**Kick-off: smart trash can for the hackathon stand**

The sustainability team wants a trash can that looks at an item, decides whether it belongs there, and takes it or hands it back. Visitors sort badly and never hear about it. We build one this year.

**Fits with**
- Our mesh wastebasket: 290 mm high, 264 mm over its 6 mm rim tube, 251 mm inside at the top and 215 mm at the base. Whatever we add comes off without tools for emptying, and at least 4 litres stay free for waste.
- Our phone, which does the recognition: 144 × 74 × 8 mm, micro USB. The rear lens is on the centreline, 16 mm from one end, 1 mm proud, and sees 60 × 45 degrees, the wider angle along the phone. It must see the whole surface that the item lies on. The phone goes in and out without tools.
- 9 V block batteries from stock, for all drives.

**Targets**
- Items: one empty can, half-litre bottle or paper cup at a time, up to 100 g and 75 mm across.
- A refused item comes at least 30 mm nearer the hand within 15 s.
- Yes or no can be read from 2 m; details can be read close up.
- One switch stops all motion.
- At most 700 mm high, 350 mm wide and 400 mm deep, without the leads to computer and charger.
- At most 1.5 kg with basket and phone.
- Indoors, dry, 15 to 30 °C.
- Bought parts under 120 euros, without basket and phone.

**Who makes it**
Our model-making workshop: two people for one week. There is no money for moulds or dies, and the printer's bed is 220 mm square.

## Design

**What the basket leaves me**

The basket stays as it is, so everything I add is one lift-off lid. The item lies on a platform inside it, the phone looks down from above, and the platform either drops the item or raises it.

The lid must pass a 264 mm rim. A printed ring of that size doesn't fit a 220 mm bed, and printing it in segments costs days. I make the collar from 1.2 mm card, cut flat and curled: an outer band of 270 mm diameter and an inner wall of 243 mm. A seat ring and a top ring join the two into a box section. The seat ring rests on the rim, and the band reaches 9 mm below the rim's top with 1.8 mm of play all round. The 12.3 mm between the walls takes the lamps' wires.

**Handing back and letting go**

The drop comes first. A flap turns about a line through its middle, so its own weight nearly balances. It is 156 mm wide, and 100 g at its edge asks 1 N × 0.078 m = 0.078 N m. One 9 g servo is rated at 0.06 N m, so one loses. I use two, face to face on one line, for 0.12 N m. They are also the flap's only bearings. A bigger servo with a separate far bearing would work, but the second small one does both jobs and is cheap.

The servos lie on their sides in pockets cut in the deck, which puts their shafts in line. The deck is two layers of 2 mm card; the lower layer floors the pockets. Turned by 90 degrees, the flap stands 6 mm past the axis and the opening's edge is 80 mm on the other side. That leaves 86 mm for a 75 mm item. Two 140 mm beech ribs stiffen the flap's wings. Hot glue fixes each horn to the flap, with an open groove in front of the horn's screw so that a servo can be changed.

Now the lift. A single lift in the middle would stand where the waste falls. A cord winch or a rack needs a brake or a holding current, and the battery is small. Two screw actuators at opposite sides, 196 mm apart, leave the middle open and lock themselves. Metal actuators would take much of the 120 euros, so I take toy ones: 40 mm stroke, 1.5 mm lead, with a slip clutch.

Each is driven by a yellow 48:1 gear motor. At 5 V it turns at 200 × 5/6 = 167 rpm, which gives 4.2 mm/s and 9.6 s for the stroke. Deck, flap and item weigh about 0.22 kg by estimate, or 2.2 N. I allow 5 N, and one lift alone is rated at 10 N. The encoders give 48 × 12 / 1.5 = 384 pulses a millimetre, by which the controller keeps both rods level. If they do get out of step, the pinned shoes let the deck lean about 4 degrees.

Each lift hangs in the basket on a curved card, glued to the collar over 5 mm of packing. A printed PETG bracket holds the motor below and the actuator above it. Printing suits two brackets that combine a curved back, a square socket and screw bosses. The couplings and rod shoes are printed too.

**An eye above the waste**

A camera at the side would see one face of the item and catch the visitor's hand. I look from above. The flip axis is turned 12 degrees from the phone's, which puts the flap's farthest corner 87 mm to the side, so at 45 degrees the lens needs 87 / tan 22.5° = 210 mm. I put it 294 mm above the flap, which also leaves 175 mm for a hand under the canopy's front edge. With the deck raised, the view is still about 214 mm across.

The phone lies in a flat carton of 296 × 150 × 20 mm, folded from one blank, over an 18 mm hole for the lens. The carton falls 10 degrees to the front, toward a card fork that locates the phone. Its rear end is open, so the phone slides out with its lead on. A window over the screen lets a finger push it.

A single rear mast would carry about 3 N at 130 mm, or 0.4 N m, on a folded card joint. I keep a carton upright at the rear, add two beech braces in the corner, and put two posts under the front. The posts are 11 mm hot-melt sticks, which fuse to the glue at both ends. The sticks are 100 mm long, so each 186 mm post is two of them, joined. With a modulus of 20 N/mm², a post buckles at π² × 20 × 719 / 186² = 4 N. It carries about 0.75 N.

**Current from a small block**

Two servos starting together take 1.3 A at 5 V, or 6.5 W. A half-used 9 V block of 7.8 V and 3 ohms gives at most 7.8² / (4 × 3) = 5.1 W, so feeding them straight from it would reset the controller. I put a step-down converter, a 0.67 A limiter and a 1 F reservoir between them. A start of 0.1 s takes 0.13 C, which costs the reservoir 0.13 V plus the loss in its own resistance. Lifts and servos never run together. A two-pole switch opens both the battery and the reservoir, because opening the battery alone would leave the drives a charged reservoir.

All this belongs on one 44 × 100 mm FR4 board, with the controller and the radio module, on a printed tray whose blades are glued between the collar's walls. The converter and reservoir lie low under the front servo's lead, and the limiter lies beside the converter. The lifts' two motor bridges, the fuse and the MOSFET against reversal are not drawn on the board yet; room for them must be found before it is made. The plugs stand up to 16.5 mm high and would bury a flat slide switch, so the switch is a toggle whose lever reaches 29 mm above the board. An infrared sensor on the deck tells the controller that a hand is near. A small display at the canopy's front edge gives the details, 10 mm red and green lamps give the verdict, and a buzzer reports a jam.

The servo and sensor leads rise to the board in slack loops that allow for the stroke. The rear motor's lead passes a gap at the flap's corner. The display's ribbon runs down inside the upright, through slots that pass its plug.

**Bench order**

I glue the inner wall, seat ring and band, wire the lamps, then close the top ring over the wires. Each lift is built on its card and glued in. Flap and under deck lie flat on the bench, with the servos driven to their middle, while the horns are glued. The deck is then pinned to the rods. Upright, posts, canopy and electronics follow. For service, the pins pull out, the plugs and the battery come off by hand, and five screws free the board.

**Against the memo**

- Basket: met. The lid lifts off, once the data cable and the phone's lead are unplugged. The hanging cards clear the mesh by only 0.8 mm at their lower ends, so they rub before the band uses its play.
- Free volume: met. Nothing reaches below 136 mm, which leaves 5.3 litres against the 4 asked. The lifts do cost the basket its upper half.
- Phone: met for size and access, and for view with the deck down, where the lens sees about 246 mm across the 222 mm deck. With the deck up, 214 mm covers the flap but not the deck's outermost edges, where a bottle's ends lie, so the phone must judge the item before the lift starts.
- Battery: the 9 V block fits and feeds all drives. Its life is to be tested.
- Items: 75 mm passes the 86 mm opening, and 100 g is within the two servos' rating. If the flap twists and one servo takes it all, that servo is over its rated torque but below its 0.18 N m stall. That stays open: how the two share the load must be measured, and the flap stiffened if one is overloaded. The flap has no rest, so items must be laid on, not thrown. The opening is only about 95 mm long, so a can must go down end first. Whether it turns down freely is to be tested. A half-litre bottle is longer than the flap and overhangs the deck, so here the target is missed: at 200 mm or more it bridges the 160 mm opening and stays up there when the flap turns. Before the trash can goes to the stand, the platform must be changed so that it lets a bottle down end first. What has to be worked out is where the flip axis and the opening then lie between the two lifts, and how the bottle's far end comes off the deck. The model doesn't have this change yet; it still shows the platform that a bottle bridges.
- Handing back: met, just under 40 mm in about 10 s against 30 mm in 15 s, since the controller stops the rods short of their ends. The item still ends about 60 mm below the collar's top, so the visitor reaches in.
- Verdict from 2 m and details close up: to be tested in the room's light.
- One switch: by the circuit it cuts every drive, and the screws hold the lifts. Its lever stands above the plugs on the collar's right, where a hand reaches it from above. The servos have no brake, so whether an off-centre item still turns the flap is to be tested.
- Size: met, at about 602 mm high, 300 mm wide over the battery and the buzzer's lead, and 346 mm deep, within 700, 350 and 400 mm.
- Mass: about 1.35 kg by estimate; to be weighed.
- Environment: card and hot melt suit a dry room. How far the posts creep at 30 °C is to be tested.
- Cost: not costed. Card, toy actuators, hobby servos and glue-stick posts serve it, but the bought parts must be priced against the 120 euros before ordering.
- Workshop: the longest printed piece is the 100 mm tray, so the 220 mm bed is met. Whether two people finish in a week isn't shown; the hours must be added up.

One more weak spot: both rods stand on one line, so an item beside that line rocks the deck against the fit of its pins. That is to be tested.

design.py (build123d, millimetres) builds the pieces and their assembly, and ends with product, the parts list, where each made piece names the folder of its shop programs. Its other words: bodies: what moves as one, the first standing still; joins: how the copies of a body hold; joints: a tree, each at 0 in the pose drawn; stops: copies that meet at the end of a range; couples: gears, screws, belts and cables; cables: drawn only; order: each copy with the way it comes from, and how far; show: about six seconds of the product at work; carries: the load of its use; yearly: how many are made in a year; spec: the ratings, loads, sizes and flows of such a product; drives: what moves each axis; tools: tool points with their payload; unit: two parts of one bought reducer or screw. Part 1 of 2:

FILE: design.py
"""Smart lid on a mesh wastebasket: a phone in the canopy names what lies on the platform; two servos flip it into the basket, or two screw actuators lift it back."""
import math

from build123d import *


CARD, THICK_CARD, PACKING_T = 1.2, 2, 5
TAPE, TAPE_W, HOOK_T = 0.5, 48, 2
GLUE_GAP, SEAM, BUTT = 0.05, 0.2, 0.8  # BUTT: the gap between the ends of a curled wall

# Basket: a stock wastebasket of expanded metal
MESH_T, MESH_R0, MESH_R1, MESH_Z0, MESH_Z1 = 0.4, 108, 126, 4, 287
MESH_COLUMNS, MESH_PITCH, MESH_OPEN = 144, 8, 0.84
MESH_FIRST, MESH_ROWS, MESH_SEAM = 26, 32, 0.05  # the seam's gap, in degrees
PAN_T, PAN_H, PAN_CORNER, PAN_BEAD = 0.3, 22, 3, 1.4
RIM_D, RIM_WALL = 6, 0.5
RIM_R, RIM_TOP = MESH_R1 + RIM_D / 2, MESH_Z1 + RIM_D / 2

# Collar: its band passes the 264 mm rim with 3.6 mm of play on the diameter
COLLAR_R, COLLAR_TOP, BAND_Z = 135, 345, 281
WALL_R, WALL_Z = 121.5, 252
BORE_R, RING_Z = WALL_R - CARD, COLLAR_TOP - CARD
NOTCH_W, NOTCH_Z = 110, 303  # where the upright enters the band
RING_TAB_W, RING_TAB_L = 80, 32
WIRE_HOLE_D, WIRE_HOLE_R, WIRE_HOLE_AZ = 8, 128, 38
LED_D, LED_H, LED_SPREAD, LED_Z, LED_HOLE, LED_LEG = 10, 13.5, 20, 327, 4.5, 4
LABEL_W, LABEL_H, LABEL_CORNER, LABEL_Z = 66, 42, 5, 313
LAMP_TAPE_AZ, SIDE_TAPE_AZ = (-81, -60), (187, 207)
TOP_TAPE_SPAN, TOP_TAPE_AZ = 18, (-75, 197, -27, 124)
RIM_TAPE_W, RIM_TAPE_SPAN, RIM_TAPE_AZ = 6, 24, (-97, 155, 221)

# Canopy and upright: one size of carton, square to each other; the canopy's origin is under its rear edge
SLOPE, CANOPY_Y, CANOPY_Z = 10, 108, 571
CANOPY_L, CANOPY_W, CARTON_H, GABLE = 296, 150, 20, 8
RIDGE_Z = CARTON_H + CANOPY_W / 2 * math.tan(math.radians(GABLE))
END_H, END_ROOT_W, END_W, END_LIP = 18.5, 143, 146, 14  # the front wall
RELIEF_W, RELIEF_L, FLAP_GAP = 1, 3.5, 0.5
WINDOW_W, WINDOW_L = 88, 124
WINDOW_Y0, WINDOW_Y1 = -(CANOPY_L + WINDOW_L) / 2, -(CANOPY_L - WINDOW_L) / 2
PHONE_L, PHONE_W, PHONE_T, PHONE_Y = 144, 74, 8, -134
LENS_Y, LENS_HOLE, LENS_H = PHONE_Y - PHONE_L / 2 + 16, 18, 1
STOP_L, STOP_ARM_W, STOP_ARM_L, PHONE_PLAY = 8, 6, 50, 0.5
RIBBON_X, RIBBON_SLOT, RIBBON_EXIT = -52, (22, 7), -218  # the slots pass the ribbon's plug
UPRIGHT_W, UPRIGHT_L, UPRIGHT_TAB_W, UPRIGHT_TAB_L = 146, 265, 116, 22
FOOT_TAPE_W, FOOT_TAPE_H, FOOT_TAPE_X = 24, 16, -58
JOINT_TAPE_W, JOINT_TAPE_H, JOINT_TAPE_X, CORNER_BEAD_D = 64, 24, -38, 7
BRACE_X, BRACE_LEG, BRACE_W, BRACE_T = 64, 85, 6, 2
RIDGE_TAPE_BEND, PAD_W, PAD_L = 3, 36, 18

# Glue sticks
ROD_D, POST_X, POST_Y, POST_HEAD = 11, 62, -112, 13
FILLET_L, FILLET_BEAD_L = 88, 78

# Display
OLED_W, OLED_H, OLED_T, OLED_Z, OLED_PINS, OLED_PIN_Z = 27.3, 27.8, 1.2, 22.3, 7, 12.2
PITCH, DUPONT_L, DUPONT_T, SPACER, HEADER_PIN = 2.54, 14, 2.6, 2.5, 6
USB_SOCKET = (6.86, 9, 1.81)  # micro USB B, cut about its mouth

# Lifts: front right and rear left. 167 rpm at 5 V on a 1.5 mm lead give 4.2 mm/s; the screws lock themselves.
# Each motor's encoder gives 48 x 12 pulses a turn, 384 a millimetre, by which the controller keeps the rods level and stops them short of their ends
LIFT_R, LIFT_AZ, STROKE, LEAD = 98, (-67, 113), 40, 1.5
CARRIER_R, CARRIER_Z, CARRIER_SPAN, CARRIER_TURN = BORE_R - PACKING_T, 136, 41, 4.5
PACKING_SPAN, PACKING_Z = 18, 262
PATCH_SPAN, PATCH_Z, BLACK_TAPE_Z = 21, (298, 342), (229, 250)
MOTOR_Z, MOTOR_TURN, MOTOR_H, MOTOR_W = 163.6, 25, 18.6, 22.5  # TT gear motor
MOTOR_NOSE, MOTOR_BOX, MOTOR_TAIL, MOTOR_HOLES = 11.2, 37, 53, [(-8.75, 20.3), (8.75, 20.3)]
SHAFT_D, SHAFT_FLATS, SHAFT_L = 5.4, 3.7, 9  # the TT motor's shaft with two flats
MOTOR_RPM, MOTOR_VOLTS, DRIVE_VOLTS, ENCODER_L, ENCODER_SOCKET = 200, 6, 5, 7, 5
PLATE_T, BACK_T, SEAT_Z, TOWER_W, TOWER_H, FIT = 3, 2, 13.4, 22, 36, 0.3
BOSS_D, BOSS_H, WASHER_T = 9, 5.6, 0.5
ACT_W, ACT_L, ACT_CHAMBER, ACT_PISTON, ACT_ROD_D, ACT_EYE = 16, 64, 10, 8, 7.6, 78
AXLE, AXLE_ARM, AXLE_L = 4.8, 1.8, 8  # Technic cross axle and pin hole
ACT_Z = MOTOR_Z + SEAT_Z
SHOE_D, SHOE_H, PIN_L = 20, 16, 24
EYE_W, SHOE_SWING = 7.8, 0.5  # the deck can lean 4 degrees on its pins
PIN_RIB, PIN_PLAY, PIN_COLLAR_D, PIN_COLLAR_T, PIN_SEAT = 0.04, 0.25, 6, 0.8, 7.6  # Technic friction pin; its collar bears PIN_SEAT from the eye's middle

# Deck and flap: origin in the middle of the deck's top, y along the flip axis. The open flap leaves a way of 86 x 95, down which a can, bottle or cup goes end first
DECK_R, DECK_Z, DECK_YAW, DECK_BACK, ROD_HOLE = 111, 246, -12, 98, 12
FLAP_X, FLAP_Y, FLAP_GAP_X = 48, 51, 2
EAR_X, EAR_Y, CORNER_X, CORNER_Y, TONGUE_Y, GAP_Y = -24, 60, 26, 28, 58, 76
WING_X, WING_Y, WING_CORNER, FRONT_SHIFT = 78, (24, 18), 8, 20  # the flap's wings, left and right
NOSE_X, NOSE_Y = (-52, 32), (-52, -40)  # its front corners, cut back for the deck's rim and the front lift
STICK_W, STICK_T, LONG_STICK, WEB_STICK_R, UNDER_STICK_Y = 5.5, 1.5, 70, 84, 66
SHORT_STICK, SHORT_T, STACK = 40, 1.2, 3
RIB_L, RIB_Y = 140, (8, -34)
DAB_D, DAB_H, DAB_WAY_Z, DAB_WAY_T = 17, 7, 2.5, 2.4
SERVO_W, SERVO_T, SERVO_H, SERVO_OFFSET, SERVO_TABS, SERVO_HOLES = 22.5, 12.2, 22.7, 5.2, 32, 28  # SG90
SERVO_CAP, SERVO_Y, SPLINE_D, SPLINE_H, SPLINE_TEETH = 4, 57, 4.8, 3.2, 20  # the 9 g servo's spline
SERVO_TAB_Z, SERVO_TAB_T = 9.55, 2.5  # the middle of its tabs, below the cap's top
HORN_L, HORN_HUB, HORN_Z, HORN_H, HORN_WEB, HORN_ARM_T = 32, 7, 0.7, 4.3, 1, 1.5
LUMP_W, LUMP_FRONT, LUMP_BACK, LUMP_H, SCREW_WAY = 36, 7.5, 2.5, 10.6, 4.6
FLAP_Z = -THICK_CARD  # flap and servos lie on the level of the under deck
AXIS_Z = FLAP_Z + SERVO_T / 2
PIR_R, PIR_AZ, PIR_W, PIR_H, PIR_T, PIR_LENS = 88, 27, 32.3, 24.3, 1.6, 23  # HC-SR501
PIR_CAP_D, PIR_CAP_L, PIR_CAP_X, PIR_CAP_Z, PIR_GLUE = 4.2, 7.5, 12, (5, 13), (36, 13, 8.5)

# Electronics: origin under the middle of the driver board, x outward, y to the rear
BOARD_W, BOARD_L, BOARD_T, BOARD_CORNER, BOARD_R, BOARD_AZ = 44, 100, 1.6, 2, 117, 11
VH_HOLE, BOARD_HOLE, BOARD_HOLES = 1.7, 2.5, [(-18.3, 46), (18.3, 46), (18, 0), (-18.3, -18), (-1, -45.5)]
TRAY_T, TRAY_RIM, TRAY_DEPTH, TRAY_BOSS, TRAY_PILOT = 1.6, 1.2, 5, 7, 1.75  # room for leads clipped to 3 mm
BLADE_H, BLADE_SPAN = 24, 24  # the tray's two blades inside the collar
NANO_AT, NANO_ROWS, NANO_PINS = (11.5, -26), 15.24, 15
RADIO_AT = (-12, -24.5)
CONVERTER_AT, LIMITER_AT, RESERVOIR_AT, SWITCH_AT = (1.2, 16.2), (14.5, 9.5), (-6.8, -4.6), (14.6, 22)
RESERVOIR_W, RESERVOIR_L, RESERVOIR_T = 17, 21, 8.5
SWITCH_W, SWITCH_L, SWITCH_H, SWITCH_NECK, SWITCH_PINS = 12, 13.2, 9.5, 8.8, (4.8, 4.7, 2, 3)  # two poles of three pins
SERIES = {  # JST headers: pitch, length beyond the pins, depth, height, height with the plug
    "PH": (2, 3.9, 4.5, 6, 8), "XH": (2.5, 4.9, 5.75, 7, 9.8), "VH": (3.96, 3.9, 8.5, 10.9, 16.5)}
PLUGS = {  # series, ways, x, y; only the two servos and the two motors share a kind
    "display": ("XH", 7, -4.3, 45.5), "buzzer": ("XH", 2, 10.7, 45.5), "sensor": ("XH", 5, -12.8, 37.5), "lamps": ("XH", 4, 2.5, 37.5), "battery": ("VH", 2, 15.5, 37),
    "rear servo": ("XH", 3, -15.3, 29.5), "front servo": ("XH", 3, -3.8, 29.5), "rear motor": ("PH", 6, -13.3, 21.5), "front motor": ("PH", 6, -13.3, 14.5)}
BUZZER_D, BUZZER_H, BUZZER_PITCH, BUZZER_R, BUZZER_AZ, BUZZER_YAW, BUZZER_BED = 12, 9.5, 7.6, 128, 46, -10, 2
BATTERY_L, BATTERY_H, BATTERY_T, BATTERY_AZ, BATTERY_Z, SNAP_H, SNAP_PITCH = 48.5, 26.5, 17.5, -13, 300, 3, 12.7  # IEC 6LR61
HOOK_SPAN, HOOK_H, SPARE_HOOK_AZ, SPARE_HOOK_Z = 15, 16, 6, 324
HOST_PLUGS = [(25, 200, 20), (-25, 205, 10)]  # x, y and heading of the far ends of the data cable and the phone's lead

UP = (Align.CENTER, Align.CENTER, Align.MIN)
DOWN = (Align.CENTER, Align.CENTER, Align.MAX)
CUT = Mode.SUBTRACT
TAPER = (MESH_R1 - MESH_R0) / MESH_Z1


def sin(angle):
    return math.sin(math.radians(angle))


def cos(angle):
    return math.cos(math.radians(angle))


def tan(angle):
    return math.tan(math.radians(angle))


def polar(r, azimuth, z=0):
    return Vector(r * cos(azimuth), r * sin(azimuth), z)


def spot(frame, x=0, y=0, z=0):
    return (frame * Pos(x, y, z)).position


def mesh_r(z):
    """Outside radius of the basket's wall."""
    return MESH_R0 + TAPER * z


def upright_y(z):
    """Where the upright's front face passes a height."""
    return CANOPY_Y - CARTON_H / cos(SLOPE) + (CANOPY_Z - z) * tan(SLOPE)


CANOPY_AT = Pos(0, CANOPY_Y, CANOPY_Z) * Rot(SLOPE, 0, 0)
DECK_AT = Pos(0, 0, DECK_Z) * Rot(0, 0, DECK_YAW)
BOARD_AT = Rot(0, 0, BOARD_AZ) * Pos(BOARD_R, 0, COLLAR_TOP + TRAY_T + TRAY_DEPTH)
POST_RISE = spot(CANOPY_AT, POST_X, POST_HEAD - CANOPY_L) - Vector(POST_X, POST_Y, COLLAR_TOP)
POST_LEAN, POST_HALF = math.degrees(math.atan2(-POST_RISE.Y, POST_RISE.Z)), POST_RISE.length / 2
RING_BACK = upright_y(COLLAR_TOP) - 2 * CARD * tan((90 - SLOPE) / 2)
FILLET_Z = COLLAR_TOP + ROD_D / 2
FILLET_Y = upright_y(FILLET_Z) - ROD_D / 2 / cos(SLOPE)
BLADE_R = (WALL_R + GLUE_GAP + TRAY_T / 2, COLLAR_R - CARD - GLUE_GAP - TRAY_T / 2)
LABEL_SPAN = math.degrees(LABEL_W / COLLAR_R)
BAND_SPAN, WALL_SPAN = (360 - math.degrees(BUTT / r) for r in (COLLAR_R, WALL_R))


def folded(corners, t, bend=None, plane=Plane.XY):
    """Section of a strip that is folded round these outside corners, always to the left, with inside radius bend."""
    bend, points = bend or t, [Vector(p) for p in corners]
    left = [Vector(0, 0, 1).cross(b - a).normalized() for a, b in zip(points, points[1:])]
    inside = [p + (a + b) * (t / (1 + a.dot(b))) for p, a, b in zip(points, left[:1] + left, left + left[-1:])]
    with BuildSketch(plane) as section:
        with BuildLine():
            FilletPolyline(points, radius=bend + t)
            FilletPolyline(inside, radius=bend)
            Line(points[0], inside[0])
            Line(points[-1], inside[-1])
        make_face()
    return section.sketch


def curled(r, t, span, z0, z1, middle=0):
    """A strip curled about Z to the outside radius r, over span degrees."""
    with BuildPart() as strip:
        with BuildSketch(Plane.XZ.rotated((0, 0, middle - span / 2))):
            with Locations((r, z0)):
                Rectangle(t, z1 - z0, align=(Align.MAX, Align.MIN))
        revolve(axis=Axis.Z, revolution_arc=span)
    return strip.part


def radial(azimuth, z):
    """The plane on the basket's axis that looks outward."""
    return Plane(origin=(0, 0, z), x_dir=polar(1, azimuth + 90), z_dir=polar(1, azimuth))


def plate(sketch, t):
    with BuildPart() as flat:
        extrude(sketch, t, dir=(0, 0, 1))
    return flat.part


def oblong(w, l):
    with BuildSketch() as outline:
        Rectangle(w, l)
    return outline.sketch


# ---------------------------------------------------------------- basket

def diamonds(staggered):
    """Height, half width and half height of each opening in one file of the mesh."""
    heights = [MESH_FIRST + MESH_PITCH * (row + staggered / 2) for row in range(MESH_ROWS)]
    return [(z, MESH_OPEN * math.pi * mesh_r(z) / MESH_COLUMNS, MESH_OPEN * MESH_PITCH / 2) for z in heights]


def mesh_column(step, sides):
    """One column of the wall: a file of openings, and half openings on the sides named."""
    with BuildPart() as column:
        with BuildSketch(Plane.XZ.rotated((0, 0, -step / 2))):
            Polygon((mesh_r(MESH_Z0) - MESH_T, MESH_Z0), (mesh_r(MESH_Z0), MESH_Z0), (MESH_R1, MESH_Z1), (MESH_R1 - MESH_T, MESH_Z1), align=None)
        revolve(axis=Axis.Z, revolution_arc=step)
        for side in (0, *sides):
            upright = radial(side * step / 2, 0).offset(MESH_R0 - MESH_T / 2)
            with BuildSketch(Plane(upright.origin, upright.x_dir, upright.z_dir - Vector(0, 0, TAPER))):
                for z, half_w, half_h in diamonds(side != 0):
                    up = z * math.hypot(1, TAPER)
                    Polygon((-half_w, up), (0, up - half_h), (half_w, up), (0, up + half_h), align=None)
            extrude(amount=2 * MESH_T, both=True, mode=CUT)
    shared = [polar(1, side * (90 + step / 2)) for side in sides]
    return [face for face in column.faces() if all(face.normal_at().dot(way) < 0.999 for way in shared)]


def make_mesh_wall():
    step = (360 - MESH_SEAM) / MESH_COLUMNS
    columns = [mesh_column(step, (1,)), *[mesh_column(step, (-1, 1))] * (MESH_COLUMNS - 2), mesh_column(step, (-1,))]
    first = 90 + (MESH_SEAM + step) / 2  # the seam is at the rear
    return Solid(Shell([face.moved(Rot(0, 0, first + k * step)) for k, column in enumerate(columns) for face in column]))


PAN_SECTION = [(0, 0), (mesh_r(0) + GLUE_GAP + PAN_T, 0), (mesh_r(PAN_H) + GLUE_GAP + PAN_T, PAN_H)]


def make_base_pan():
    with BuildPart() as pan:
        revolve(folded(PAN_SECTION, PAN_T, PAN_CORNER, Plane.XZ), Axis.Z)
        with Locations((0, 0, PAN_H - PAN_BEAD / 2)):
            Torus(PAN_SECTION[-1][0] + (PAN_BEAD - PAN_T) / 2, PAN_BEAD / 2)  # rolled lip
    return pan.part


def make_rim():
    with BuildPart() as rim:
        with BuildSketch(Plane.XZ):
            with Locations((RIM_R, 0)):
                Circle(RIM_D / 2)
                Circle(RIM_D / 2 - RIM_WALL, mode=CUT)
        revolve(axis=Axis.Z, revolution_arc=360 - MESH_SEAM)
    return rim.part


# ---------------------------------------------------------------- collar

def make_outer_band():
    """Its +x side is the front; the seam lies in the notch at the rear."""
    with BuildPart() as band:
        add(curled(COLLAR_R, CARD, BAND_SPAN, BAND_Z, RING_Z))
        add(curled(COLLAR_R + 1, CARD + 2, math.degrees(NOTCH_W / COLLAR_R), NOTCH_Z, COLLAR_TOP, 180), mode=CUT)
        for side in (-1, 1):
            with BuildSketch(radial(side * LED_SPREAD, LED_Z)):
                Circle(LED_HOLE / 2)
            extrude(amount=2 * COLLAR_R, mode=CUT)
    return band.part


def make_inner_wall():
    return curled(WALL_R, CARD, WALL_SPAN, WALL_Z, RING_Z)


def seat_ring_outline():
    with BuildSketch() as ring:
        Circle(COLLAR_R - CARD - GLUE_GAP)
        Circle(WALL_R + GLUE_GAP, mode=CUT)
    return ring.sketch


def make_seat_ring():
    return plate(seat_ring_outline(), CARD)


def top_ring_outline():
    with BuildSketch() as ring:
        Circle(COLLAR_R)
        Circle(BORE_R, mode=CUT)
        with Locations((0, RING_BACK)):
            Rectangle(2 * COLLAR_R, COLLAR_R, align=(Align.CENTER, Align.MIN), mode=CUT)
        with Locations(polar(WIRE_HOLE_R, WIRE_HOLE_AZ)):
            Circle(WIRE_HOLE_D / 2, mode=CUT)
        for r in BLADE_R:  # notches for the tray's blades
            with BuildLine():
                CenterArc((0, 0), r, BOARD_AZ - BLADE_SPAN / 2 - 0.2, BLADE_SPAN + 0.4)
            trace(line_width=TRAY_T + 2 * (CARD + FIT), mode=CUT)
    return ring.sketch


RING_TAB = [(upright_y(COLLAR_TOP) + RING_TAB_L * sin(SLOPE), CARD - RING_TAB_L * cos(SLOPE)), (upright_y(COLLAR_TOP), CARD), (WALL_R, CARD)]


def make_top_ring():
    with BuildPart() as ring:
        extrude(top_ring_outline(), CARD)
        extrude(folded(RING_TAB, CARD, plane=Plane.YZ), RING_TAB_W / 2, both=True)  # the tab that the upright is glued to
    return ring.part


# Curled strips without cut-outs: outside radius, thickness, span, bottom, top
STRIPS = {
    "carrier": (CARRIER_R, THICK_CARD, CARRIER_SPAN, CARRIER_Z, COLLAR_TOP),
    "packing": (BORE_R, PACKING_T, PACKING_SPAN, PACKING_Z, COLLAR_TOP),
    "lining": (BORE_R, TAPE, 180 - CARRIER_SPAN, WALL_Z, COLLAR_TOP),
    "patch": (CARRIER_R - THICK_CARD, TAPE, PATCH_SPAN, *PATCH_Z),
    "black tape": (CARRIER_R + TAPE, TAPE, CARRIER_SPAN, *BLACK_TAPE_Z),
    "side tape": (COLLAR_R + TAPE, TAPE, SIDE_TAPE_AZ[1] - SIDE_TAPE_AZ[0], BAND_Z, COLLAR_TOP),
    "hook patch": (COLLAR_R + HOOK_T, HOOK_T, HOOK_SPAN, -HOOK_H / 2, HOOK_H / 2)}
# Flat ring sectors on top of the collar: outside radius, width, span, thickness
SECTORS = {
    "top tape": (COLLAR_R, COLLAR_R - BORE_R, TOP_TAPE_SPAN, TAPE),
    "rim tape": (BORE_R + RIM_TAPE_W, RIM_TAPE_W, RIM_TAPE_SPAN, TAPE)}


def sector(r, width, span, t):
    return curled(r, width, span, 0, t)


def make_hanging_card():
    return curled(*STRIPS["carrier"])


def make_packing():
    return curled(*STRIPS["packing"])


def make_lining_tape():
    return curled(*STRIPS["lining"])


def make_patch_tape():
    return curled(*STRIPS["patch"])


def make_black_tape():
    return curled(*STRIPS["black tape"])


def make_side_tape():
    return curled(*STRIPS["side tape"])


def make_hook_patch():
    return curled(*STRIPS["hook patch"])


def make_top_tape():
    return sector(*SECTORS["top tape"])


def make_rim_tape():
    return sector(*SECTORS["rim tape"])


LAMP_TAPE_SPAN, LAMP_TAPE_MIDDLE = LAMP_TAPE_AZ[1] - LAMP_TAPE_AZ[0], sum(LAMP_TAPE_AZ) / 2


def make_lamp_tape():
    with BuildPart() as tape:
        add(curled(COLLAR_R + TAPE, TAPE, LAMP_TAPE_SPAN, BAND_Z, COLLAR_TOP))
        add(curled(COLLAR_R + 2, 4, LABEL_SPAN + 0.2, LABEL_Z - LABEL_H / 2 - SEAM, LABEL_Z + LABEL_H / 2 + SEAM, -90 - LAMP_TAPE_MIDDLE), mode=CUT)
        with BuildSketch(radial(LED_SPREAD - 90 - LAMP_TAPE_MIDDLE, LED_Z)):
            Circle(LED_HOLE / 2)
        extrude(amount=2 * COLLAR_R, mode=CUT)
    return tape.part


def make_label():
    with BuildPart() as label:
        add(curled(COLLAR_R + TAPE, TAPE, LABEL_SPAN, -LABEL_H / 2, LABEL_H / 2))
        fillet(label.edges().sort_by(SortBy.LENGTH)[:4], LABEL_CORNER)
    return label.part


def make_led():
    with BuildPart() as led:
        Cylinder(LED_D / 2, LED_H, align=UP)
        fillet(led.edges().sort_by(Axis.Z)[-1], LED_D / 2 - 0.1)
        Cylinder(LED_D / 2 + 0.5, 2, align=UP)
        with GridLocations(PITCH, 0, 2, 1):
            Box(0.5, 0.5, LED_LEG, align=DOWN)
    return led.part


# ---------------------------------------------------------------- canopy, upright and posts

def roof_z(x, over=0):
    """Height of the canopy's top, or of a layer that lies over it."""
    return RIDGE_Z - abs(x) * tan(GABLE) + over / cos(GABLE)


def ridge_section(width, over):
    half = width / 2 * cos(GABLE)
    return [(half, roof_z(half, over)), (0, roof_z(0, over)), (-half, roof_z(half, over))]


CANOPY_SECTION = [(-FLAP_GAP, roof_z(FLAP_GAP)), (-CANOPY_W / 2, CARTON_H), (-CANOPY_W / 2, 0), (CANOPY_W / 2, 0), (CANOPY_W / 2, CARTON_H), (FLAP_GAP, roof_z(FLAP_GAP))]
END_SECTION = [(-RELIEF_L, 0), (0, 0), (0, END_H), (-END_LIP, END_H)]
UPRIGHT_SECTION = [(-FLAP_GAP, 0), (-UPRIGHT_W / 2, 0), (-UPRIGHT_W / 2, -CARTON_H), (UPRIGHT_W / 2, -CARTON_H), (UPRIGHT_W / 2, 0), (FLAP_GAP, 0)]
UPRIGHT_TAB = [(CARD - CARTON_H, -RELIEF_L), (CARD - CARTON_H, 0), (-CARTON_H - UPRIGHT_TAB_L, 0)]


def make_canopy():
    """Its rear end is open: the phone slides in there."""
    with BuildPart() as end:  # the front wall with its tuck-in lip
        extrude(folded(END_SECTION, CARD, plane=Plane.YZ), END_W / 2, both=True)
        with GridLocations((END_W + END_ROOT_W) / 2, 0, 2, 1):
            Box((END_W - END_ROOT_W) / 2, 2 * RELIEF_L, RELIEF_L, align=UP, mode=CUT)
    with BuildPart() as canopy:
        extrude(folded(CANOPY_SECTION, CARD, plane=Plane.XZ), CANOPY_L, dir=(0, -1, 0))
        with Locations((0, -CANOPY_L, 0)):
            Box(END_ROOT_W + 2 * RELIEF_W, 2 * RELIEF_L, 2 * CARD, align=UP, mode=CUT)
        with Locations(Pos(0, -CANOPY_L) * Rot(0, 0, 180)):
            add(end.part)
        with Locations((0, -CANOPY_L / 2, CARTON_H)):
            Box(WINDOW_W, WINDOW_L, CARTON_H, align=UP, mode=CUT)
        with BuildSketch():
            with Locations((0, LENS_Y)):
                Circle(LENS_HOLE / 2)
            with Locations((RIBBON_X, -CARTON_H / 2)):
                SlotOverall(*RIBBON_SLOT)
        extrude(amount=CARD, mode=CUT)
    return canopy.part


def make_upright():
    with BuildPart() as upright:
        extrude(folded(UPRIGHT_SECTION, CARD), UPRIGHT_L, dir=(0, 0, -1))
        with Locations((0, -CARTON_H, 0)):
            Box(UPRIGHT_TAB_W + 2 * RELIEF_W, 4 * CARD, RELIEF_L, align=DOWN, mode=CUT)
        extrude(folded(UPRIGHT_TAB, CARD, plane=Plane.YZ), UPRIGHT_TAB_W / 2, both=True)
        with BuildSketch(Plane.YZ):
            with Locations((-CARTON_H / 2, RIBBON_EXIT)):
                SlotOverall(*RIBBON_SLOT, rotation=90)
        extrude(amount=UPRIGHT_W, mode=CUT)
    return upright.part


def make_ridge_tape():
    with BuildPart() as tape:
        extrude(folded(ridge_section(TAPE_W, TAPE), TAPE, RIDGE_TAPE_BEND, Plane.XZ), -WINDOW_Y1, dir=(0, 1, 0))
    return tape.part


def make_display_pad():
    with BuildPart() as pad:
        extrude(folded(ridge_section(PAD_W, TAPE + HOOK_T), HOOK_T, RIDGE_TAPE_BEND + TAPE, Plane.XZ), PAD_L, dir=(0, 1, 0))
    return pad.part


WRAP_X, WRAP_Z, WRAP_DROP = OLED_PINS * PITCH / 2 + 2 * HOOK_T, DUPONT_T / 2 + HOOK_T, -1.9
WRAP_SECTION = [(WRAP_X, WRAP_DROP), (WRAP_X, WRAP_Z), (-WRAP_X, WRAP_Z), (-WRAP_X, WRAP_DROP)]


def make_plug_wrap():
    with BuildPart() as wrap:
        extrude(folded(WRAP_SECTION, HOOK_T, plane=Plane.XZ), DUPONT_L, dir=(0, 1, 0))
    return wrap.part


def make_back_tape():
    return plate(oblong(TAPE_W, UPRIGHT_L), TAPE)


def make_foot_tape():
    return plate(oblong(FOOT_TAPE_W, FOOT_TAPE_H), TAPE)


def make_joint_tape():
    return plate(oblong(JOINT_TAPE_W, JOINT_TAPE_H), TAPE)


def make_corner_bead():
    """Glue down the canopy's front left corner; the carton lies toward +x and +y."""
    with BuildPart() as bead:
        with Locations((1, 1, CARD)):
            Cylinder(CORNER_BEAD_D / 2, CARTON_H - CARD, align=UP)
        fillet(bead.edges().filter_by(GeomType.CIRCLE), 1.5)
        Box(CORNER_BEAD_D, CORNER_BEAD_D, CARTON_H, align=Align.MIN, mode=CUT)
    return bead.part


def make_phone_stop():
    """A fork round the phone's lower end, which bears on it at y = 0; it keeps the camera over its hole."""
    with BuildSketch() as fork:
        with Locations((0, -STOP_L)):
            Rectangle(PHONE_W + 2 * (PHONE_PLAY + STOP_ARM_W), STOP_L + STOP_ARM_L, align=(Align.CENTER, Align.MIN))
        Rectangle(PHONE_W + 2 * PHONE_PLAY, STOP_ARM_L, align=(Align.CENTER, Align.MIN), mode=CUT)
        chamfer(fork.vertices().group_by(Axis.Y)[-1], 2)
    return plate(fork.sketch, PACKING_T)


def brace_outline():
    """Its long side runs along x; both ends are mitred."""
    half = BRACE_LEG * cos(45)
    with BuildSketch() as outline:
        Polygon((-half, 0), (half, 0), (half - BRACE_W, BRACE_W), (BRACE_W - half, BRACE_W), align=None)
    return outline.sketch


def make_brace():
    return plate(brace_outline(), BRACE_T)


def make_brace_bead():
    """Glue round a brace's end: card lies at z = 0, and the brace's long side leaves the origin toward +y, +z."""
    with BuildPart() as bead:
        with BuildSketch():
            with Locations((0, 5.5)):
                SlotOverall(18, 8, rotation=90)
        extrude(amount=3.5)
        fillet(bead.edges().group_by(Axis.Z)[-1], 2.5)
        with Locations(Rot(45, 0, 0) * Pos(0, 0, -BRACE_W / 2)):
            Box(BRACE_T + GLUE_GAP, 4 * BRACE_W, BRACE_W + GLUE_GAP, mode=CUT)
    return bead.part


def glue_stick(length, mitre=0):
    """Along z from 0; its far end is trimmed to the mitre."""
    with BuildPart() as stick:
        Cylinder(ROD_D / 2, length + ROD_D, align=UP)
        split(bisect_by=Plane((0, 0, length), z_dir=(0, sin(mitre), cos(mitre))), keep=Keep.BOTTOM)
    return stick.part


def make_lower_post():
    return glue_stick(POST_HALF, -POST_LEAN)


def make_upper_post():
    return glue_stick(POST_HALF, POST_LEAN - SLOPE)


def make_foot_fillet():
    return glue_stick(FILLET_L)


def end_bead(lean):
    """The collar of glue round a post where it meets card, which lies at z = 0."""
    with BuildPart() as bead:
        with BuildSketch():
            Circle(ROD_D / 2 + 2.3)
        with BuildSketch(Plane((0, -3 * tan(lean), 3))):
            Ellipse(ROD_D / 2 + 1.6, (ROD_D / 2 + 1.6) / cos(lean))
        with BuildSketch(Plane((0, -7 * tan(lean), 7))):
            Ellipse(ROD_D / 2 + 0.4, (ROD_D / 2 + 0.4) / cos(lean))
        loft()
        Cylinder(ROD_D / 2 + GLUE_GAP / 2, 4 * ROD_D, rotation=(lean, 0, 0), mode=CUT)
    return bead.part


def make_foot_bead():
    return end_bead(POST_LEAN)


def make_head_bead():
    return end_bead(SLOPE - POST_LEAN)


def make_joint_bead():
    with BuildPart() as bead:
        with BuildSketch(Plane.XZ):
            with BuildLine():
                swell = ThreePointArc((ROD_D / 2 + GLUE_GAP / 2, -2.5), (ROD_D / 2 + 1.1, 0), (ROD_D / 2 + GLUE_GAP / 2, 2.5))
                Line(swell @ 0, swell @ 1)
            make_face()
        revolve(axis=Axis.Z)
    return bead.part


def make_fillet_bead():
    """Glue in the corner behind the foot fillet, about that stick's axis."""
    with BuildPart() as bead:
        with BuildSketch(Plane.YZ):
            Polygon((1.5, -1), (1.5, -ROD_D / 2), (upright_y(COLLAR_TOP) - FILLET_Y, -ROD_D / 2), (upright_y(FILLET_Z - 1) - FILLET_Y, -1), align=None)
            Circle(ROD_D / 2 + GLUE_GAP / 2, mode=CUT)
        extrude(amount=FILLET_BEAD_L / 2, both=True)
    return bead.part


def make_phone():
    with BuildPart() as phone:
        with BuildSketch():
            RectangleRounded(PHONE_W, PHONE_L, 10)
        extrude(amount=PHONE_T)
        fillet(phone.edges().filter_by(Plane.XY), 2)
        with Locations((0, 0, PHONE_T)):
            Box(PHONE_W - 8, PHONE_L - 26, 0.2, align=DOWN, mode=CUT)  # screen
        with Locations((0, LENS_Y - PHONE_Y)):
            Cylinder(6, LENS_H, align=DOWN)  # camera
        with Locations((0, PHONE_L / 2, PHONE_T / 2)):
            Box(*USB_SOCKET, mode=CUT)
    return phone.part


def make_display_board():
    """It faces -y; its back is at y = 0."""
    with BuildPart() as display:
        with BuildSketch(Plane.XZ):
            RectangleRounded(OLED_W, OLED_H, 1)
            with GridLocations(OLED_W - 4.2, OLED_H - 4.2, 2, 2):
                Circle(1.1, mode=CUT)
            with Locations((0, -OLED_H / 2)):
                Rectangle(12, 2.4, mode=CUT)
        extrude(amount=OLED_T)
        with Locations(Plane.XZ * Pos(0, OLED_PIN_Z)):
            Box(OLED_PINS * PITCH, SPACER, SPACER, align=DOWN)
            with GridLocations(PITCH, 0, OLED_PINS, 1):
                Box(0.64, 0.64, SPACER + HEADER_PIN, align=DOWN)
                Cone(0.9, 0.35, OLED_T + 1.4, align=UP)
    return display.part


def make_display_glass():
    with BuildPart() as glass:
        with Locations(Plane.XZ.offset(OLED_T)):
            Box(26.7, 19.3, 0.8, align=UP)
            with Locations((0, 2, 0)):
                Box(26.7, 15.3, 1.45, align=UP)
            with Locations((0, -11, 0)):
                Box(11.5, 3.4, 0.4, align=UP)  # flexible lead
    return glass.part


def dupont(ways):
    """A female jumper housing along +y from its mouth."""
    with BuildPart() as plug:
        with Locations(Plane.XZ):
            Box(ways * PITCH, DUPONT_T, DUPONT_L, align=DOWN)
            with GridLocations(PITCH, 0, ways, 1):
                Box(0.6, 0.6, HEADER_PIN, align=DOWN, mode=CUT)
                with Locations((0, 0, -HEADER_PIN)):
                    Box(1.8, 1.8, DUPONT_L, align=DOWN, mode=CUT)
    return plug.part


def make_display_plug():
    return dupont(OLED_PINS)


def make_sensor_plug():
    return dupont(3)


def make_buzzer_plug():
    return dupont(1)


# ---------------------------------------------------------------- lifts: z along the actuator, x outward

def cross_axle(play=0):
    with BuildSketch() as cross:
        Rectangle(AXLE + 1, AXLE_ARM + play)
        Rectangle(AXLE_ARM + play, AXLE + 1)
        Circle((AXLE + play) / 2, mode=Mode.INTERSECT)
    return cross.sketch


def two_flats(play=0):
    with BuildSketch() as shaft:
        Circle((SHAFT_D + play) / 2)
        Rectangle(2 * SHAFT_D, SHAFT_FLATS + play, mode=Mode.INTERSECT)
    return shaft.sketch


MOTOR_SOCKET = Pos(0, MOTOR_TAIL + ENCODER_L, -MOTOR_H / 2)
MOTOR_PLUG_W, MOTOR_PLUG_T, MOTOR_PLUG_OUT = 12.6, 3.4, 2  # JST PH, six ways


def make_motor_case():
    """The gearbox's top is at z = 0, and the can points along +y; the encoder and its socket are on the can's end."""
    with BuildPart() as case:
        with Locations((0, -MOTOR_NOSE)):
            Box(MOTOR_W, MOTOR_BOX, MOTOR_H, align=(Align.CENTER, Align.MIN, Align.MAX))
        fillet(case.edges().filter_by(Axis.Z).group_by(Axis.Y)[0], 5)
        with Locations((0, -MOTOR_NOSE - 2.5, -MOTOR_H / 2)):
            Box(5, 5, 2.6)
            Cylinder(1.4, 3, mode=CUT)
        with BuildSketch(Plane.XZ.offset(MOTOR_NOSE - MOTOR_BOX)):
            with Locations((0, -MOTOR_H / 2)):
                Circle(10)
                Rectangle(20, 15.4, mode=Mode.INTERSECT)
        extrude(amount=MOTOR_BOX - MOTOR_NOSE - MOTOR_TAIL)
        with BuildSketch(Plane.XZ.offset(-MOTOR_TAIL)):
            with Locations((0, -MOTOR_H / 2)):
                RectangleRounded(MOTOR_W, MOTOR_H, 4)
        extrude(amount=-ENCODER_L)
        with Locations(MOTOR_SOCKET * Plane.XZ.location):
            Box(MOTOR_PLUG_W - 0.04, MOTOR_PLUG_T - 0.04, ENCODER_SOCKET, align=UP, mode=CUT)
        with Locations(*MOTOR_HOLES):
            Cylinder(1.55, MOTOR_H, align=DOWN, mode=CUT)
        Cylinder(SHAFT_D / 2 + 0.05, 12, align=DOWN, mode=CUT)
    return case.part


def make_motor_shaft():
    with BuildPart() as shaft:
        with Locations((0, 0, 1)):
            Cylinder(SHAFT_D / 2, 12.9, align=DOWN)
        extrude(two_flats(), SHAFT_L)
        chamfer(shaft.edges().group_by(Axis.Z)[-1], 0.3)
    return shaft.part


def make_motor_plug():
    """The socket's mouth is at y = 0; the wires leave along +y."""
    with BuildPart() as plug:
        with Locations(Plane.XZ):
            Box(MOTOR_PLUG_W, MOTOR_PLUG_T, ENCODER_SOCKET, align=UP)
            Box(MOTOR_PLUG_W + 1.2, MOTOR_PLUG_T + 1.1, MOTOR_PLUG_OUT, align=DOWN)
            with GridLocations(SERIES["PH"][0], 0, 6, 1):
                Box(1.4, 1.4, MOTOR_PLUG_OUT, align=DOWN, mode=CUT)
    return plug.part


def make_lift_bracket():
    """The motor is screwed under its plate; the actuator stands in its tower; its curved back is glued to the hanging card."""
    back = CARRIER_R - THICK_CARD
    with BuildPart() as bracket:
        with BuildSketch() as footprint:
            with Locations((-2, 5)):
                RectangleRounded(42, 48, 5)
            with Locations((-LIFT_R, 0)):
                Circle(back, mode=Mode.INTERSECT)
        extrude(amount=PLATE_T)
        with BuildSketch():
            add(footprint.sketch)
            with Locations((-LIFT_R, 0)):
                Circle(back - BACK_T, mode=CUT)
            with Locations((1.5, 0)):
                RectangleRounded(TOWER_W + 3, TOWER_W, 2)
        extrude(amount=TOWER_H)
        with Locations((0, 0, SEAT_Z)):
            Box(ACT_W + FIT, ACT_W + FIT, TOWER_H, align=UP, mode=CUT)
        chamfer(bracket.faces().sort_by(Axis.Z)[-1].inner_wires()[0].edges(), 0.6)
        Cylinder(6.5, SEAT_Z, align=UP, mode=CUT)
        with Locations(*[Rot(0, 0, MOTOR_TURN) * Pos(hole) for hole in MOTOR_HOLES]):
            Cylinder(BOSS_D / 2, BOSS_H, align=UP)
            Cylinder(1.7, BOSS_H, align=UP, mode=CUT)
    return bracket.part


def make_coupling():
    """From the two flats of the gearbox's shaft to the actuator's cross hole."""
    with BuildPart() as coupling:
        with Locations((0, 0, 1.4)):
            Cylinder(5, SEAT_Z - 1.7, align=UP)
        extrude(cross_axle(-0.2).moved(Pos(0, 0, SHAFT_L)), SEAT_Z + AXLE_L - SHAFT_L - 0.3)
        chamfer(coupling.edges().group_by(Axis.Z)[-1], 0.3)
        extrude(two_flats(FIT), SHAFT_L, mode=CUT)
        chamfer(coupling.faces().sort_by(Axis.Z)[0].inner_wires()[0].edges(), 0.4)
    return coupling.part


def make_actuator_body():
    with BuildPart() as body:
        Box(ACT_W, ACT_W, ACT_W, align=UP)
        chamfer(body.edges().group_by(Axis.Z)[0], 0.5)
        with Locations((0, 0, ACT_W)):
            Cylinder(ACT_W / 2 - 0.1, ACT_L - ACT_W, align=UP)
        chamfer(body.edges().sort_by(Axis.Z)[-1], 1.5)
        with BuildSketch(Plane.XZ):
            bore, top = ACT_ROD_D / 2 + 0.1, ACT_CHAMBER + ACT_PISTON + STROKE
            Polygon((0, 0), (4.6, 0), (4.6, 2), (6.1, 2), (6.1, 8.9), (2.1, 8.9), (2.1, ACT_CHAMBER), (5.6, ACT_CHAMBER), (5.6, top), (bore, top), (bore, ACT_L), (0, ACT_L), align=None)
        revolve(axis=Axis.Z, mode=CUT)
    return body.part


def make_actuator_screw():
    with BuildPart() as screw:
        with BuildSketch(Plane.XZ):
            Polygon((0, 0), (4.5, 0), (4.5, 2.05), (6, 2.05), (6, 8.85), (2, 8.85), (2, ACT_L), (0, ACT_L), align=None)
        revolve(axis=Axis.Z)
        extrude(cross_axle(0.05), AXLE_L, mode=CUT)
    return screw.part


def make_actuator_rod():
    with BuildPart() as rod:
        with Locations((0, 0, ACT_CHAMBER)):
            Cylinder(5.5, ACT_PISTON, align=UP)
            Cylinder(ACT_ROD_D / 2, ACT_EYE - ACT_CHAMBER, align=UP)
            Cylinder(2.1, ACT_L - ACT_CHAMBER + 2, align=UP, mode=CUT)
        with Locations(Pos(0, 0, ACT_EYE) * Rot(90, 0, 0)):
            Cylinder(EYE_W / 2, EYE_W)
            Cylinder(AXLE / 2, 2 * EYE_W, mode=CUT)
    return rod.part


EYE_Z = ACT_Z + ACT_EYE - DECK_Z


def make_rod_shoe():
    """A cap on the deck that takes the rod's eye on a pin."""
    with BuildPart() as shoe:
        Cylinder(SHOE_D / 2, SHOE_H, align=UP)
        fillet(shoe.edges().sort_by(Axis.Z)[-1], 6)
        Box(EYE_W + 2 * SHOE_SWING, EYE_W + FIT, EYE_Z + EYE_W / 2 + FIT, align=UP, mode=CUT)
        chamfer(shoe.faces().sort_by(Axis.Z)[0].inner_wires()[0].edges(), 0.6)
        with Locations(Pos(0, 0, EYE_Z) * Rot(90, 0, 0)):
            Cylinder((AXLE + PIN_PLAY) / 2, 2 * SHOE_D, mode=CUT)
            with Locations((0, 0, -PIN_SEAT)):
                Cylinder(PIN_COLLAR_D / 2 + FIT, SHOE_D, align=DOWN, mode=CUT)  # counterbore for the pin's collar
    return shoe.part


def make_rod_pin():
    """Origin in the eye's middle. Its long leg passes both cheeks and the eye; it is pulled out by the short one."""
    with BuildPart() as pin:
        with Locations((0, 0, PIN_L / 3)):
            Cylinder(AXLE / 2 + PIN_RIB, PIN_L, align=DOWN)  # over its friction ribs
        chamfer(pin.edges().filter_by(GeomType.CIRCLE), 0.4)
        with Locations((0, 0, -PIN_SEAT)):
            Cylinder(PIN_COLLAR_D / 2, PIN_COLLAR_T, align=DOWN)
        Cylinder(1.6, 2 * PIN_L, mode=CUT)
    return pin.part


# ---------------------------------------------------------------- deck, flap and servos

SERVO_PLACES = [Pos(0, SERVO_Y, AXIS_Z) * Rot(90, 0, 0), Pos(0, -SERVO_Y - FRONT_SHIFT, AXIS_Z) * Rot(-90, 0, 0)]  # rear and front


def wings(gap=0):
    """Corners of the flap's wide part, or of the opening round it: down the left side, then up the right."""
    x, front, slant = WING_X + gap, -FLAP_Y - FRONT_SHIFT - gap, gap * tan(22.5)
    left, right = (y + gap for y in WING_Y)
    return ([(-FLAP_X - gap, left), (WING_CORNER - WING_X - slant, left), (-x, left - gap - WING_CORNER + slant), (-x, NOSE_Y[0] - slant), (NOSE_X[0] - slant, front)],
            [(NOSE_X[1] + slant, front), (x, NOSE_Y[1] - slant), (x, right - gap - WING_CORNER + slant), (WING_X - WING_CORNER + slant, right), (FLAP_X + gap, right)])


def deck_outline():
    x, (left, right) = FLAP_X + FLAP_GAP_X, wings(FLAP_GAP_X)
    front, tongue = left[-1][1], -TONGUE_Y - FRONT_SHIFT
    with BuildSketch() as deck:
        Circle(DECK_R)
        with Locations((0, DECK_BACK)):
            Rectangle(2 * DECK_R, DECK_R, align=(Align.CENTER, Align.MIN), mode=CUT)
        with BuildSketch(mode=CUT) as opening:
            Polygon(*left, (EAR_X, front), (EAR_X, tongue), (-EAR_X, tongue), (-EAR_X, front), *right, (x, GAP_Y), (CORNER_X, GAP_Y), (CORNER_X, TONGUE_Y),
                    (EAR_X + 4, TONGUE_Y), (EAR_X + 4, EAR_Y + FLAP_GAP_X), (-x, EAR_Y + FLAP_GAP_X), align=None)
            fillet(opening.vertices(), 1.5)
        with Locations(*[polar(LIFT_R, azimuth - DECK_YAW) for azimuth in LIFT_AZ]):
            Circle(ROD_HOLE / 2, mode=CUT)
    return deck.sketch


def make_deck():
    """Two pockets take the servos by their sides and tabs, and put both shafts in one line."""
    with BuildPart() as deck:
        extrude(deck_outline(), THICK_CARD)
        with Locations(*[place * Pos(SERVO_OFFSET, 0) for place in SERVO_PLACES]):
            Box(SERVO_W + FIT, 2 * SERVO_T, SERVO_CAP + SERVO_H + FIT / 2, align=DOWN, mode=CUT)
            with Locations((0, 0, -SERVO_TAB_Z)):
                Box(SERVO_TABS + 2 * FIT, 2 * SERVO_T, SERVO_TAB_T + FIT, mode=CUT)
    return deck.part


def make_under_deck():
    """The deck's second layer: it floors the servos' pockets and stiffens the rim round the opening"""
    return plate(deck_outline(), THICK_CARD)


def flap_outline():
    left, right = wings()
    with BuildSketch() as flap:
        Polygon(*left, *right, (FLAP_X, CORNER_Y), (CORNER_X, FLAP_Y), (EAR_X, FLAP_Y), (EAR_X, EAR_Y), (-FLAP_X, EAR_Y), align=None)
        fillet(flap.vertices(), 2)
    return flap.sketch


def make_flap():
    return plate(flap_outline(), THICK_CARD)


def stick_outline(length):
    with BuildSketch() as stick:
        SlotOverall(length, STICK_W)
    return stick.sketch


def make_long_stick():
    return plate(stick_outline(LONG_STICK), STICK_T)


def make_short_stick():
    return plate(stick_outline(SHORT_STICK), SHORT_T)


def make_flap_rib():
    return plate(stick_outline(RIB_L), STICK_T)


def spline_outline():
    with BuildSketch() as spline:
        Polygon(*[polar(SPLINE_D / 2 - 0.2 * (k % 2), k * 180 / SPLINE_TEETH) for k in range(2 * SPLINE_TEETH)], align=None)
    return spline.sketch


def make_servo_case():
    """The output leaves along +z at the origin; the body lies toward +x."""
    with BuildPart() as case:
        with Locations((SERVO_OFFSET, 0, -SERVO_CAP)):
            Box(SERVO_W, SERVO_T, SERVO_H, align=DOWN)
        fillet(case.edges().filter_by(Axis.Z), 0.8)
        with BuildSketch(Plane.XY.offset(-SERVO_TAB_Z)):
            with Locations((SERVO_OFFSET, 0)):
                Rectangle(SERVO_TABS, SERVO_T)
                with GridLocations(SERVO_HOLES, 0, 2, 1):
                    Circle(1, mode=CUT)
                with GridLocations(SERVO_TABS - 1.2, 0, 2, 1):
                    Rectangle(2, 1.1, mode=CUT)
        extrude(amount=SERVO_TAB_T / 2, both=True)
        with BuildSketch():
            Circle(5.9)
            with Locations((6, 0)):
                Circle(2.8)
        extrude(amount=-SERVO_CAP)
        Cylinder(SPLINE_D / 2 + 0.05, 6, align=DOWN, mode=CUT)
    return case.part


def make_servo_output():
    with BuildPart() as output:
        Cylinder(SPLINE_D / 2, 5.95, align=DOWN)
        extrude(spline_outline(), SPLINE_H)
        with Locations((0, 0, SPLINE_H)):
            Cylinder(1, 5, align=DOWN, mode=CUT)
    return output.part


def horn_arms():
    reach = HORN_L / 2 - 2
    with BuildSketch() as arms:
        Polygon((-reach, -2), (0, -3), (reach, -2), (reach, 2), (0, 3), (-reach, 2), align=None)
        with GridLocations(2 * reach, 0, 2, 1):
            Circle(2)
        with Locations(*[(side * r, 0) for side in (-1, 1) for r in range(6, 15, 2)]):
            Circle(0.5, mode=CUT)
    return arms.sketch


def make_servo_horn():
    top = HORN_Z + HORN_H
    with BuildPart() as horn:
        with Locations((0, 0, HORN_Z)):
            Cylinder(HORN_HUB / 2, HORN_H, align=UP)
        with BuildSketch(Plane.XY.offset(top)):
            add(horn_arms())
        extrude(amount=-HORN_ARM_T)
        extrude(spline_outline(), SPLINE_H, mode=CUT)
        Cylinder(1.1, top, align=UP, mode=CUT)
        with Locations((0, 0, SPLINE_H + HORN_WEB)):
            Cylinder(SCREW_WAY / 2, HORN_H, align=UP, mode=CUT)
    return horn.part


HORN_FACE = SERVO_Y - HORN_Z - HORN_H

STACK_Y = HORN_FACE - 5 - STICK_W / 2  # the horn's screw has room to back out


def make_horn_glue():
    """The lump that buries a horn's arms, runs through their holes and fixes them to the flap and its stack of sticks: origin on the flap's top under the horn's face, which looks toward -y."""
    with BuildPart() as lump:
        with BuildSketch():
            with Locations((0, (LUMP_BACK - LUMP_FRONT) / 2)):
                RectangleRounded(LUMP_W, LUMP_BACK + LUMP_FRONT, 2)
        extrude(amount=LUMP_H)
        fillet(lump.edges().group_by(Axis.Z)[-1], 1.8)
        with Locations((0, STACK_Y - HORN_FACE)):
            Box(SHORT_STICK, STICK_W, STACK * SHORT_T, align=UP, mode=CUT)
        face = Plane((0, 0, AXIS_Z - FLAP_Z), (1, 0, 0), (0, -1, 0))
        with BuildSketch(face):
            add(horn_arms())
        extrude(amount=-HORN_ARM_T, mode=CUT)
        with Locations(face):
            Cylinder(HORN_HUB / 2, LUMP_BACK, align=DOWN, mode=CUT)
        with BuildSketch(face):  # an open groove, wiped in while the glue is soft: the screw can be undone and the servo changed
            with Locations((0, (LUMP_H - SCREW_WAY) / 2)):
                SlotOverall(LUMP_H, SCREW_WAY, rotation=90)
        extrude(amount=LUMP_FRONT, mode=CUT)
    return lump.part


def dab(width):
    """A blob of glue over a flat lead that runs along x."""
    with BuildPart() as blob:
        with BuildSketch(Plane.XZ):
            with BuildLine():
                EllipticalCenterArc((0, 0), DAB_D / 2, DAB_H, arc_size=90)
                Polyline((0, DAB_H), (0, 0), (DAB_D / 2, 0))
            make_face()
        revolve(axis=Axis.Z)
        with BuildSketch(Plane.YZ):
            with Locations((0, DAB_WAY_Z)):
                SlotOverall(width, DAB_WAY_T)
        extrude(amount=DAB_D, both=True, mode=CUT)
    return blob.part


def make_glue_dab():
    """It holds a servo's lead down on the deck."""
    return dab(5.5)


def make_ribbon_dab():
    """It holds the display's ribbon beside the phone's way"""
    return dab(10.5)


PIR_CAPS = [(side * PIR_CAP_X, z) for side in (-1, 1) for z in PIR_CAP_Z]


def make_sensor_board():
    """It stands on its long edge and looks toward -y."""
    with BuildPart() as board:
        Box(PIR_W, PIR_T, PIR_H, align=(Align.CENTER, Align.MIN, Align.MIN))
        with Locations(Plane.XZ.offset(-PIR_T)):
            with Locations(*PIR_CAPS):
                Cylinder(PIR_CAP_D / 2, PIR_CAP_L, align=DOWN)  # capacitors
            with Locations((0, 12)):
                Box(10, 4, 1.5, align=DOWN)
            with Locations((0, 5)):
                Box(3 * PITCH, SPACER, SPACER, align=DOWN)
                with GridLocations(PITCH, 0, 3, 1):
                    Box(0.64, 0.64, SPACER + HEADER_PIN, align=DOWN)
    return board.part


def make_sensor_glue():
    """The lump behind the sensor's board; it takes in the lower capacitors and leaves the plug free."""
    width, depth, height = PIR_GLUE
    with BuildPart() as lump:
        with Locations((0, PIR_T)):
            Box(width, depth, height, align=(Align.CENTER, Align.MIN, Align.MIN))
        fillet(lump.faces().sort_by(Axis.Y)[-1].edges().group_by(Axis.Z)[-1], height - 3)
        with Locations((0, 0, 2)):
            Box(14, 4 * depth, height, align=UP, mode=CUT)
        with Locations(Plane.XZ.offset(-PIR_T)):
            with Locations(*PIR_CAPS):
                Cylinder(PIR_CAP_D / 2, PIR_CAP_L, align=DOWN, mode=CUT)
    return lump.part


def make_sensor_lens():
    with BuildPart() as lens:
        with Locations(Plane.XZ * Pos(0, PIR_H / 2)):
            Box(PIR_LENS, PIR_LENS, 3.5, align=UP)
            Cylinder(PIR_LENS / 2 - 0.3, 15, align=UP)
        fillet(lens.edges().sort_by(Axis.Y)[0], PIR_LENS / 2 - 0.5)
    return lens.part


def make_sensor_trimmer():
    with BuildPart() as trimmer:
        Box(6.4, 7, 4, align=(Align.CENTER, Align.MIN, Align.MAX))
        with Locations((0, 3.8, 0)):
            Cylinder(2.8, 1.5, align=UP)
        with Locations((0, 3.8, 0.7)):
            Box(3.6, 0.8, 1, align=UP, mode=CUT)
            Box(0.8, 3.6, 1, align=UP, mode=CUT)
    return trimmer.part


# ---------------------------------------------------------------- electronics

def make_driver_board():
    with BuildPart() as board:
        with BuildSketch():
            RectangleRounded(BOARD_W, BOARD_L, BOARD_CORNER)
            with Locations(*BOARD_HOLES):
                Circle(BOARD_HOLE / 2, mode=CUT)
            with Locations(PLUGS["battery"][2:]):
                with GridLocations(SERIES["VH"][0], 0, 2, 1):
                    Circle(VH_HOLE / 2, mode=CUT)
            with Locations(SWITCH_AT):
                with GridLocations(*SWITCH_PINS):
                    Circle(VH_HOLE / 2, mode=CUT)
        extrude(amount=BOARD_T)
    return board.part


def make_board_tray():
    """It carries the board on a rim and five bosses and shuts in its underside; two blades go down into the collar and are glued to both walls"""
    with BuildPart() as tray:
        with BuildSketch():
            RectangleRounded(BOARD_W, BOARD_L, BOARD_CORNER)
        extrude(amount=-TRAY_DEPTH - TRAY_T)
        with BuildSketch():
            RectangleRounded(BOARD_W - 2 * TRAY_RIM, BOARD_L - 2 * TRAY_RIM, BOARD_CORNER - TRAY_RIM)
            with Locations(*BOARD_HOLES):
                RectangleRounded(TRAY_BOSS, TRAY_BOSS, 1.5, mode=CUT)
        extrude(amount=-TRAY_DEPTH, mode=CUT)
        with Locations(*BOARD_HOLES):
            Cylinder(TRAY_PILOT / 2, TRAY_DEPTH + TRAY_T, align=DOWN, mode=CUT)
        with BuildSketch(Plane((-BOARD_R, 0, -TRAY_DEPTH - TRAY_T), polar(1, -BLADE_SPAN / 2), polar(1, -BLADE_SPAN / 2 - 90))) as blades:
            with Locations(*[(r, 0) for r in BLADE_R]):
                Rectangle(TRAY_T, BLADE_H, align=(Align.CENTER, Align.MAX))
            chamfer(blades.vertices().group_by(Axis.Y)[0], 0.4)
        revolve(axis=Axis((-BOARD_R, 0, 0), (0, 0, 1)), revolution_arc=BLADE_SPAN)
    return tray.part


def make_buzzer():
    """Its pins leave along +y from y = 0, one over the other."""
    with BuildPart() as buzzer:
        with Locations(Plane.XZ):
            Cylinder(BUZZER_D / 2, BUZZER_H, align=UP)
        fillet(buzzer.edges().sort_by(Axis.Y)[0], 0.6)
        with Locations(Plane.XZ):
            with Locations((0, 0, BUZZER_H)):
                Cylinder(1, 2, align=DOWN, mode=CUT)  # sound hole
            with GridLocations(0, BUZZER_PITCH, 1, 2):
                Box(0.64, 0.64, HEADER_PIN, align=DOWN)
    return buzzer.part


def make_buzzer_glue():
    """The buzzer's bed on the collar, about the buzzer's origin"""
    with BuildPart() as bed:
        with BuildSketch(Plane.XY.offset(-BUZZER_D / 2 - BUZZER_BED)):
            with Locations((0, -BUZZER_H / 2)):
                Circle(BUZZER_H / 2)
        extrude(amount=2 * BUZZER_BED)
        with Locations(Plane.XZ):
            Cylinder((BUZZER_D + GLUE_GAP) / 2, 4 * BUZZER_H, mode=CUT)
    return bed.part


USB_Y, USB_Z = -23, SPACER + BOARD_T + 1.4


def make_controller():
    """Nano outline, on its two pin strips; the micro USB socket looks toward -y."""
    top = SPACER + BOARD_T
    with BuildPart() as nano:
        with GridLocations(NANO_ROWS, 0, 2, 1):
            Box(SPACER, NANO_PINS * PITCH, SPACER, align=UP)
        with Locations((0, 0, SPACER)):
            Box(17.8, 43.2, BOARD_T, align=UP)
        with Locations((0, 0, top)):
            with GridLocations(NANO_ROWS, PITCH, 2, NANO_PINS):
                Cone(0.85, 0.35, 1.2, align=UP)
            with Locations((0, -5)):
                Box(7, 7, 1.2, rotation=(0, 0, 45), align=UP)  # processor
            with Locations((0, 6)):
                Box(6, 3.5, 2.2, align=UP)  # reset button
            with Locations((0, USB_Y + 2.8)):
                Box(7.6, 5.6, 2.8, align=UP)
        with Locations((0, USB_Y, USB_Z)):
            Box(*USB_SOCKET, mode=CUT)
    return nano.part


def make_radio_module():
    """Origin under its four pins; the printed antenna lies at the -y end."""
    top = SPACER + 1
    with BuildPart() as radio:
        Box(4 * PITCH, SPACER, SPACER, align=UP)
        with Locations((0, -11.5, SPACER)):
            Box(15, 27, 1, align=UP)
        with Locations((0, 0, top)):
            with Locations((0, -9)):
                Box(6, 6, 1, align=UP)
            with Locations((4, -15), (-4, -15)):
                Box(3.2, 2.5, 0.8, align=UP)
            with Locations(*[(2.4 * k - 6, -22) for k in range(6)]):
                Box(0.6, 4.2, 0.15, align=UP)
            with Locations(*[(2.4 * k - 4.8, -22 + 1.8 * (-1) ** k) for k in range(5)]):
                Box(3, 0.6, 0.15, align=UP)
    return radio.part


def make_converter():
    """A small module on two pin strips, with its coil on top."""
    with BuildPart() as converter:
        with GridLocations(0, 15, 1, 2):
            Box(4 * PITCH, SPACER, SPACER, align=UP)
        with Locations((0, 0, SPACER)):
            Box(12.7, 17.8, BOARD_T, align=UP)
        with Locations((0, 0, SPACER + BOARD_T)):
            Box(6, 6, 3, align=UP)
    return converter.part


def make_limiter():
    """TO-252, flat on the board, which takes its heat."""
    with BuildPart() as limiter:
        Box(6.1, 6.6, 2.3, align=UP)
        with Locations((3.5, 0, 0)):
            Box(1.5, 5.2, 0.5, align=UP)
        with Locations((-4.2, 0, 0)):
            with GridLocations(0, 4.57, 1, 2):
                Box(2.6, 0.8, 0.5, align=UP)
    return limiter.part


def make_reservoir():
    """Two cells in one sleeve, lying on the board; the leads are bent down at the -y end."""
    with BuildPart() as reservoir:
        with BuildSketch(Plane.XZ):
            with Locations((0, RESERVOIR_T / 2)):
                SlotOverall(RESERVOIR_W, RESERVOIR_T)
        extrude(amount=RESERVOIR_L / 2, both=True)
        with Locations((0, -RESERVOIR_L / 2, 0)):
            with GridLocations(5, 0, 2, 1):
                Box(0.6, 3, RESERVOIR_T / 2, align=UP)
    return reservoir.part
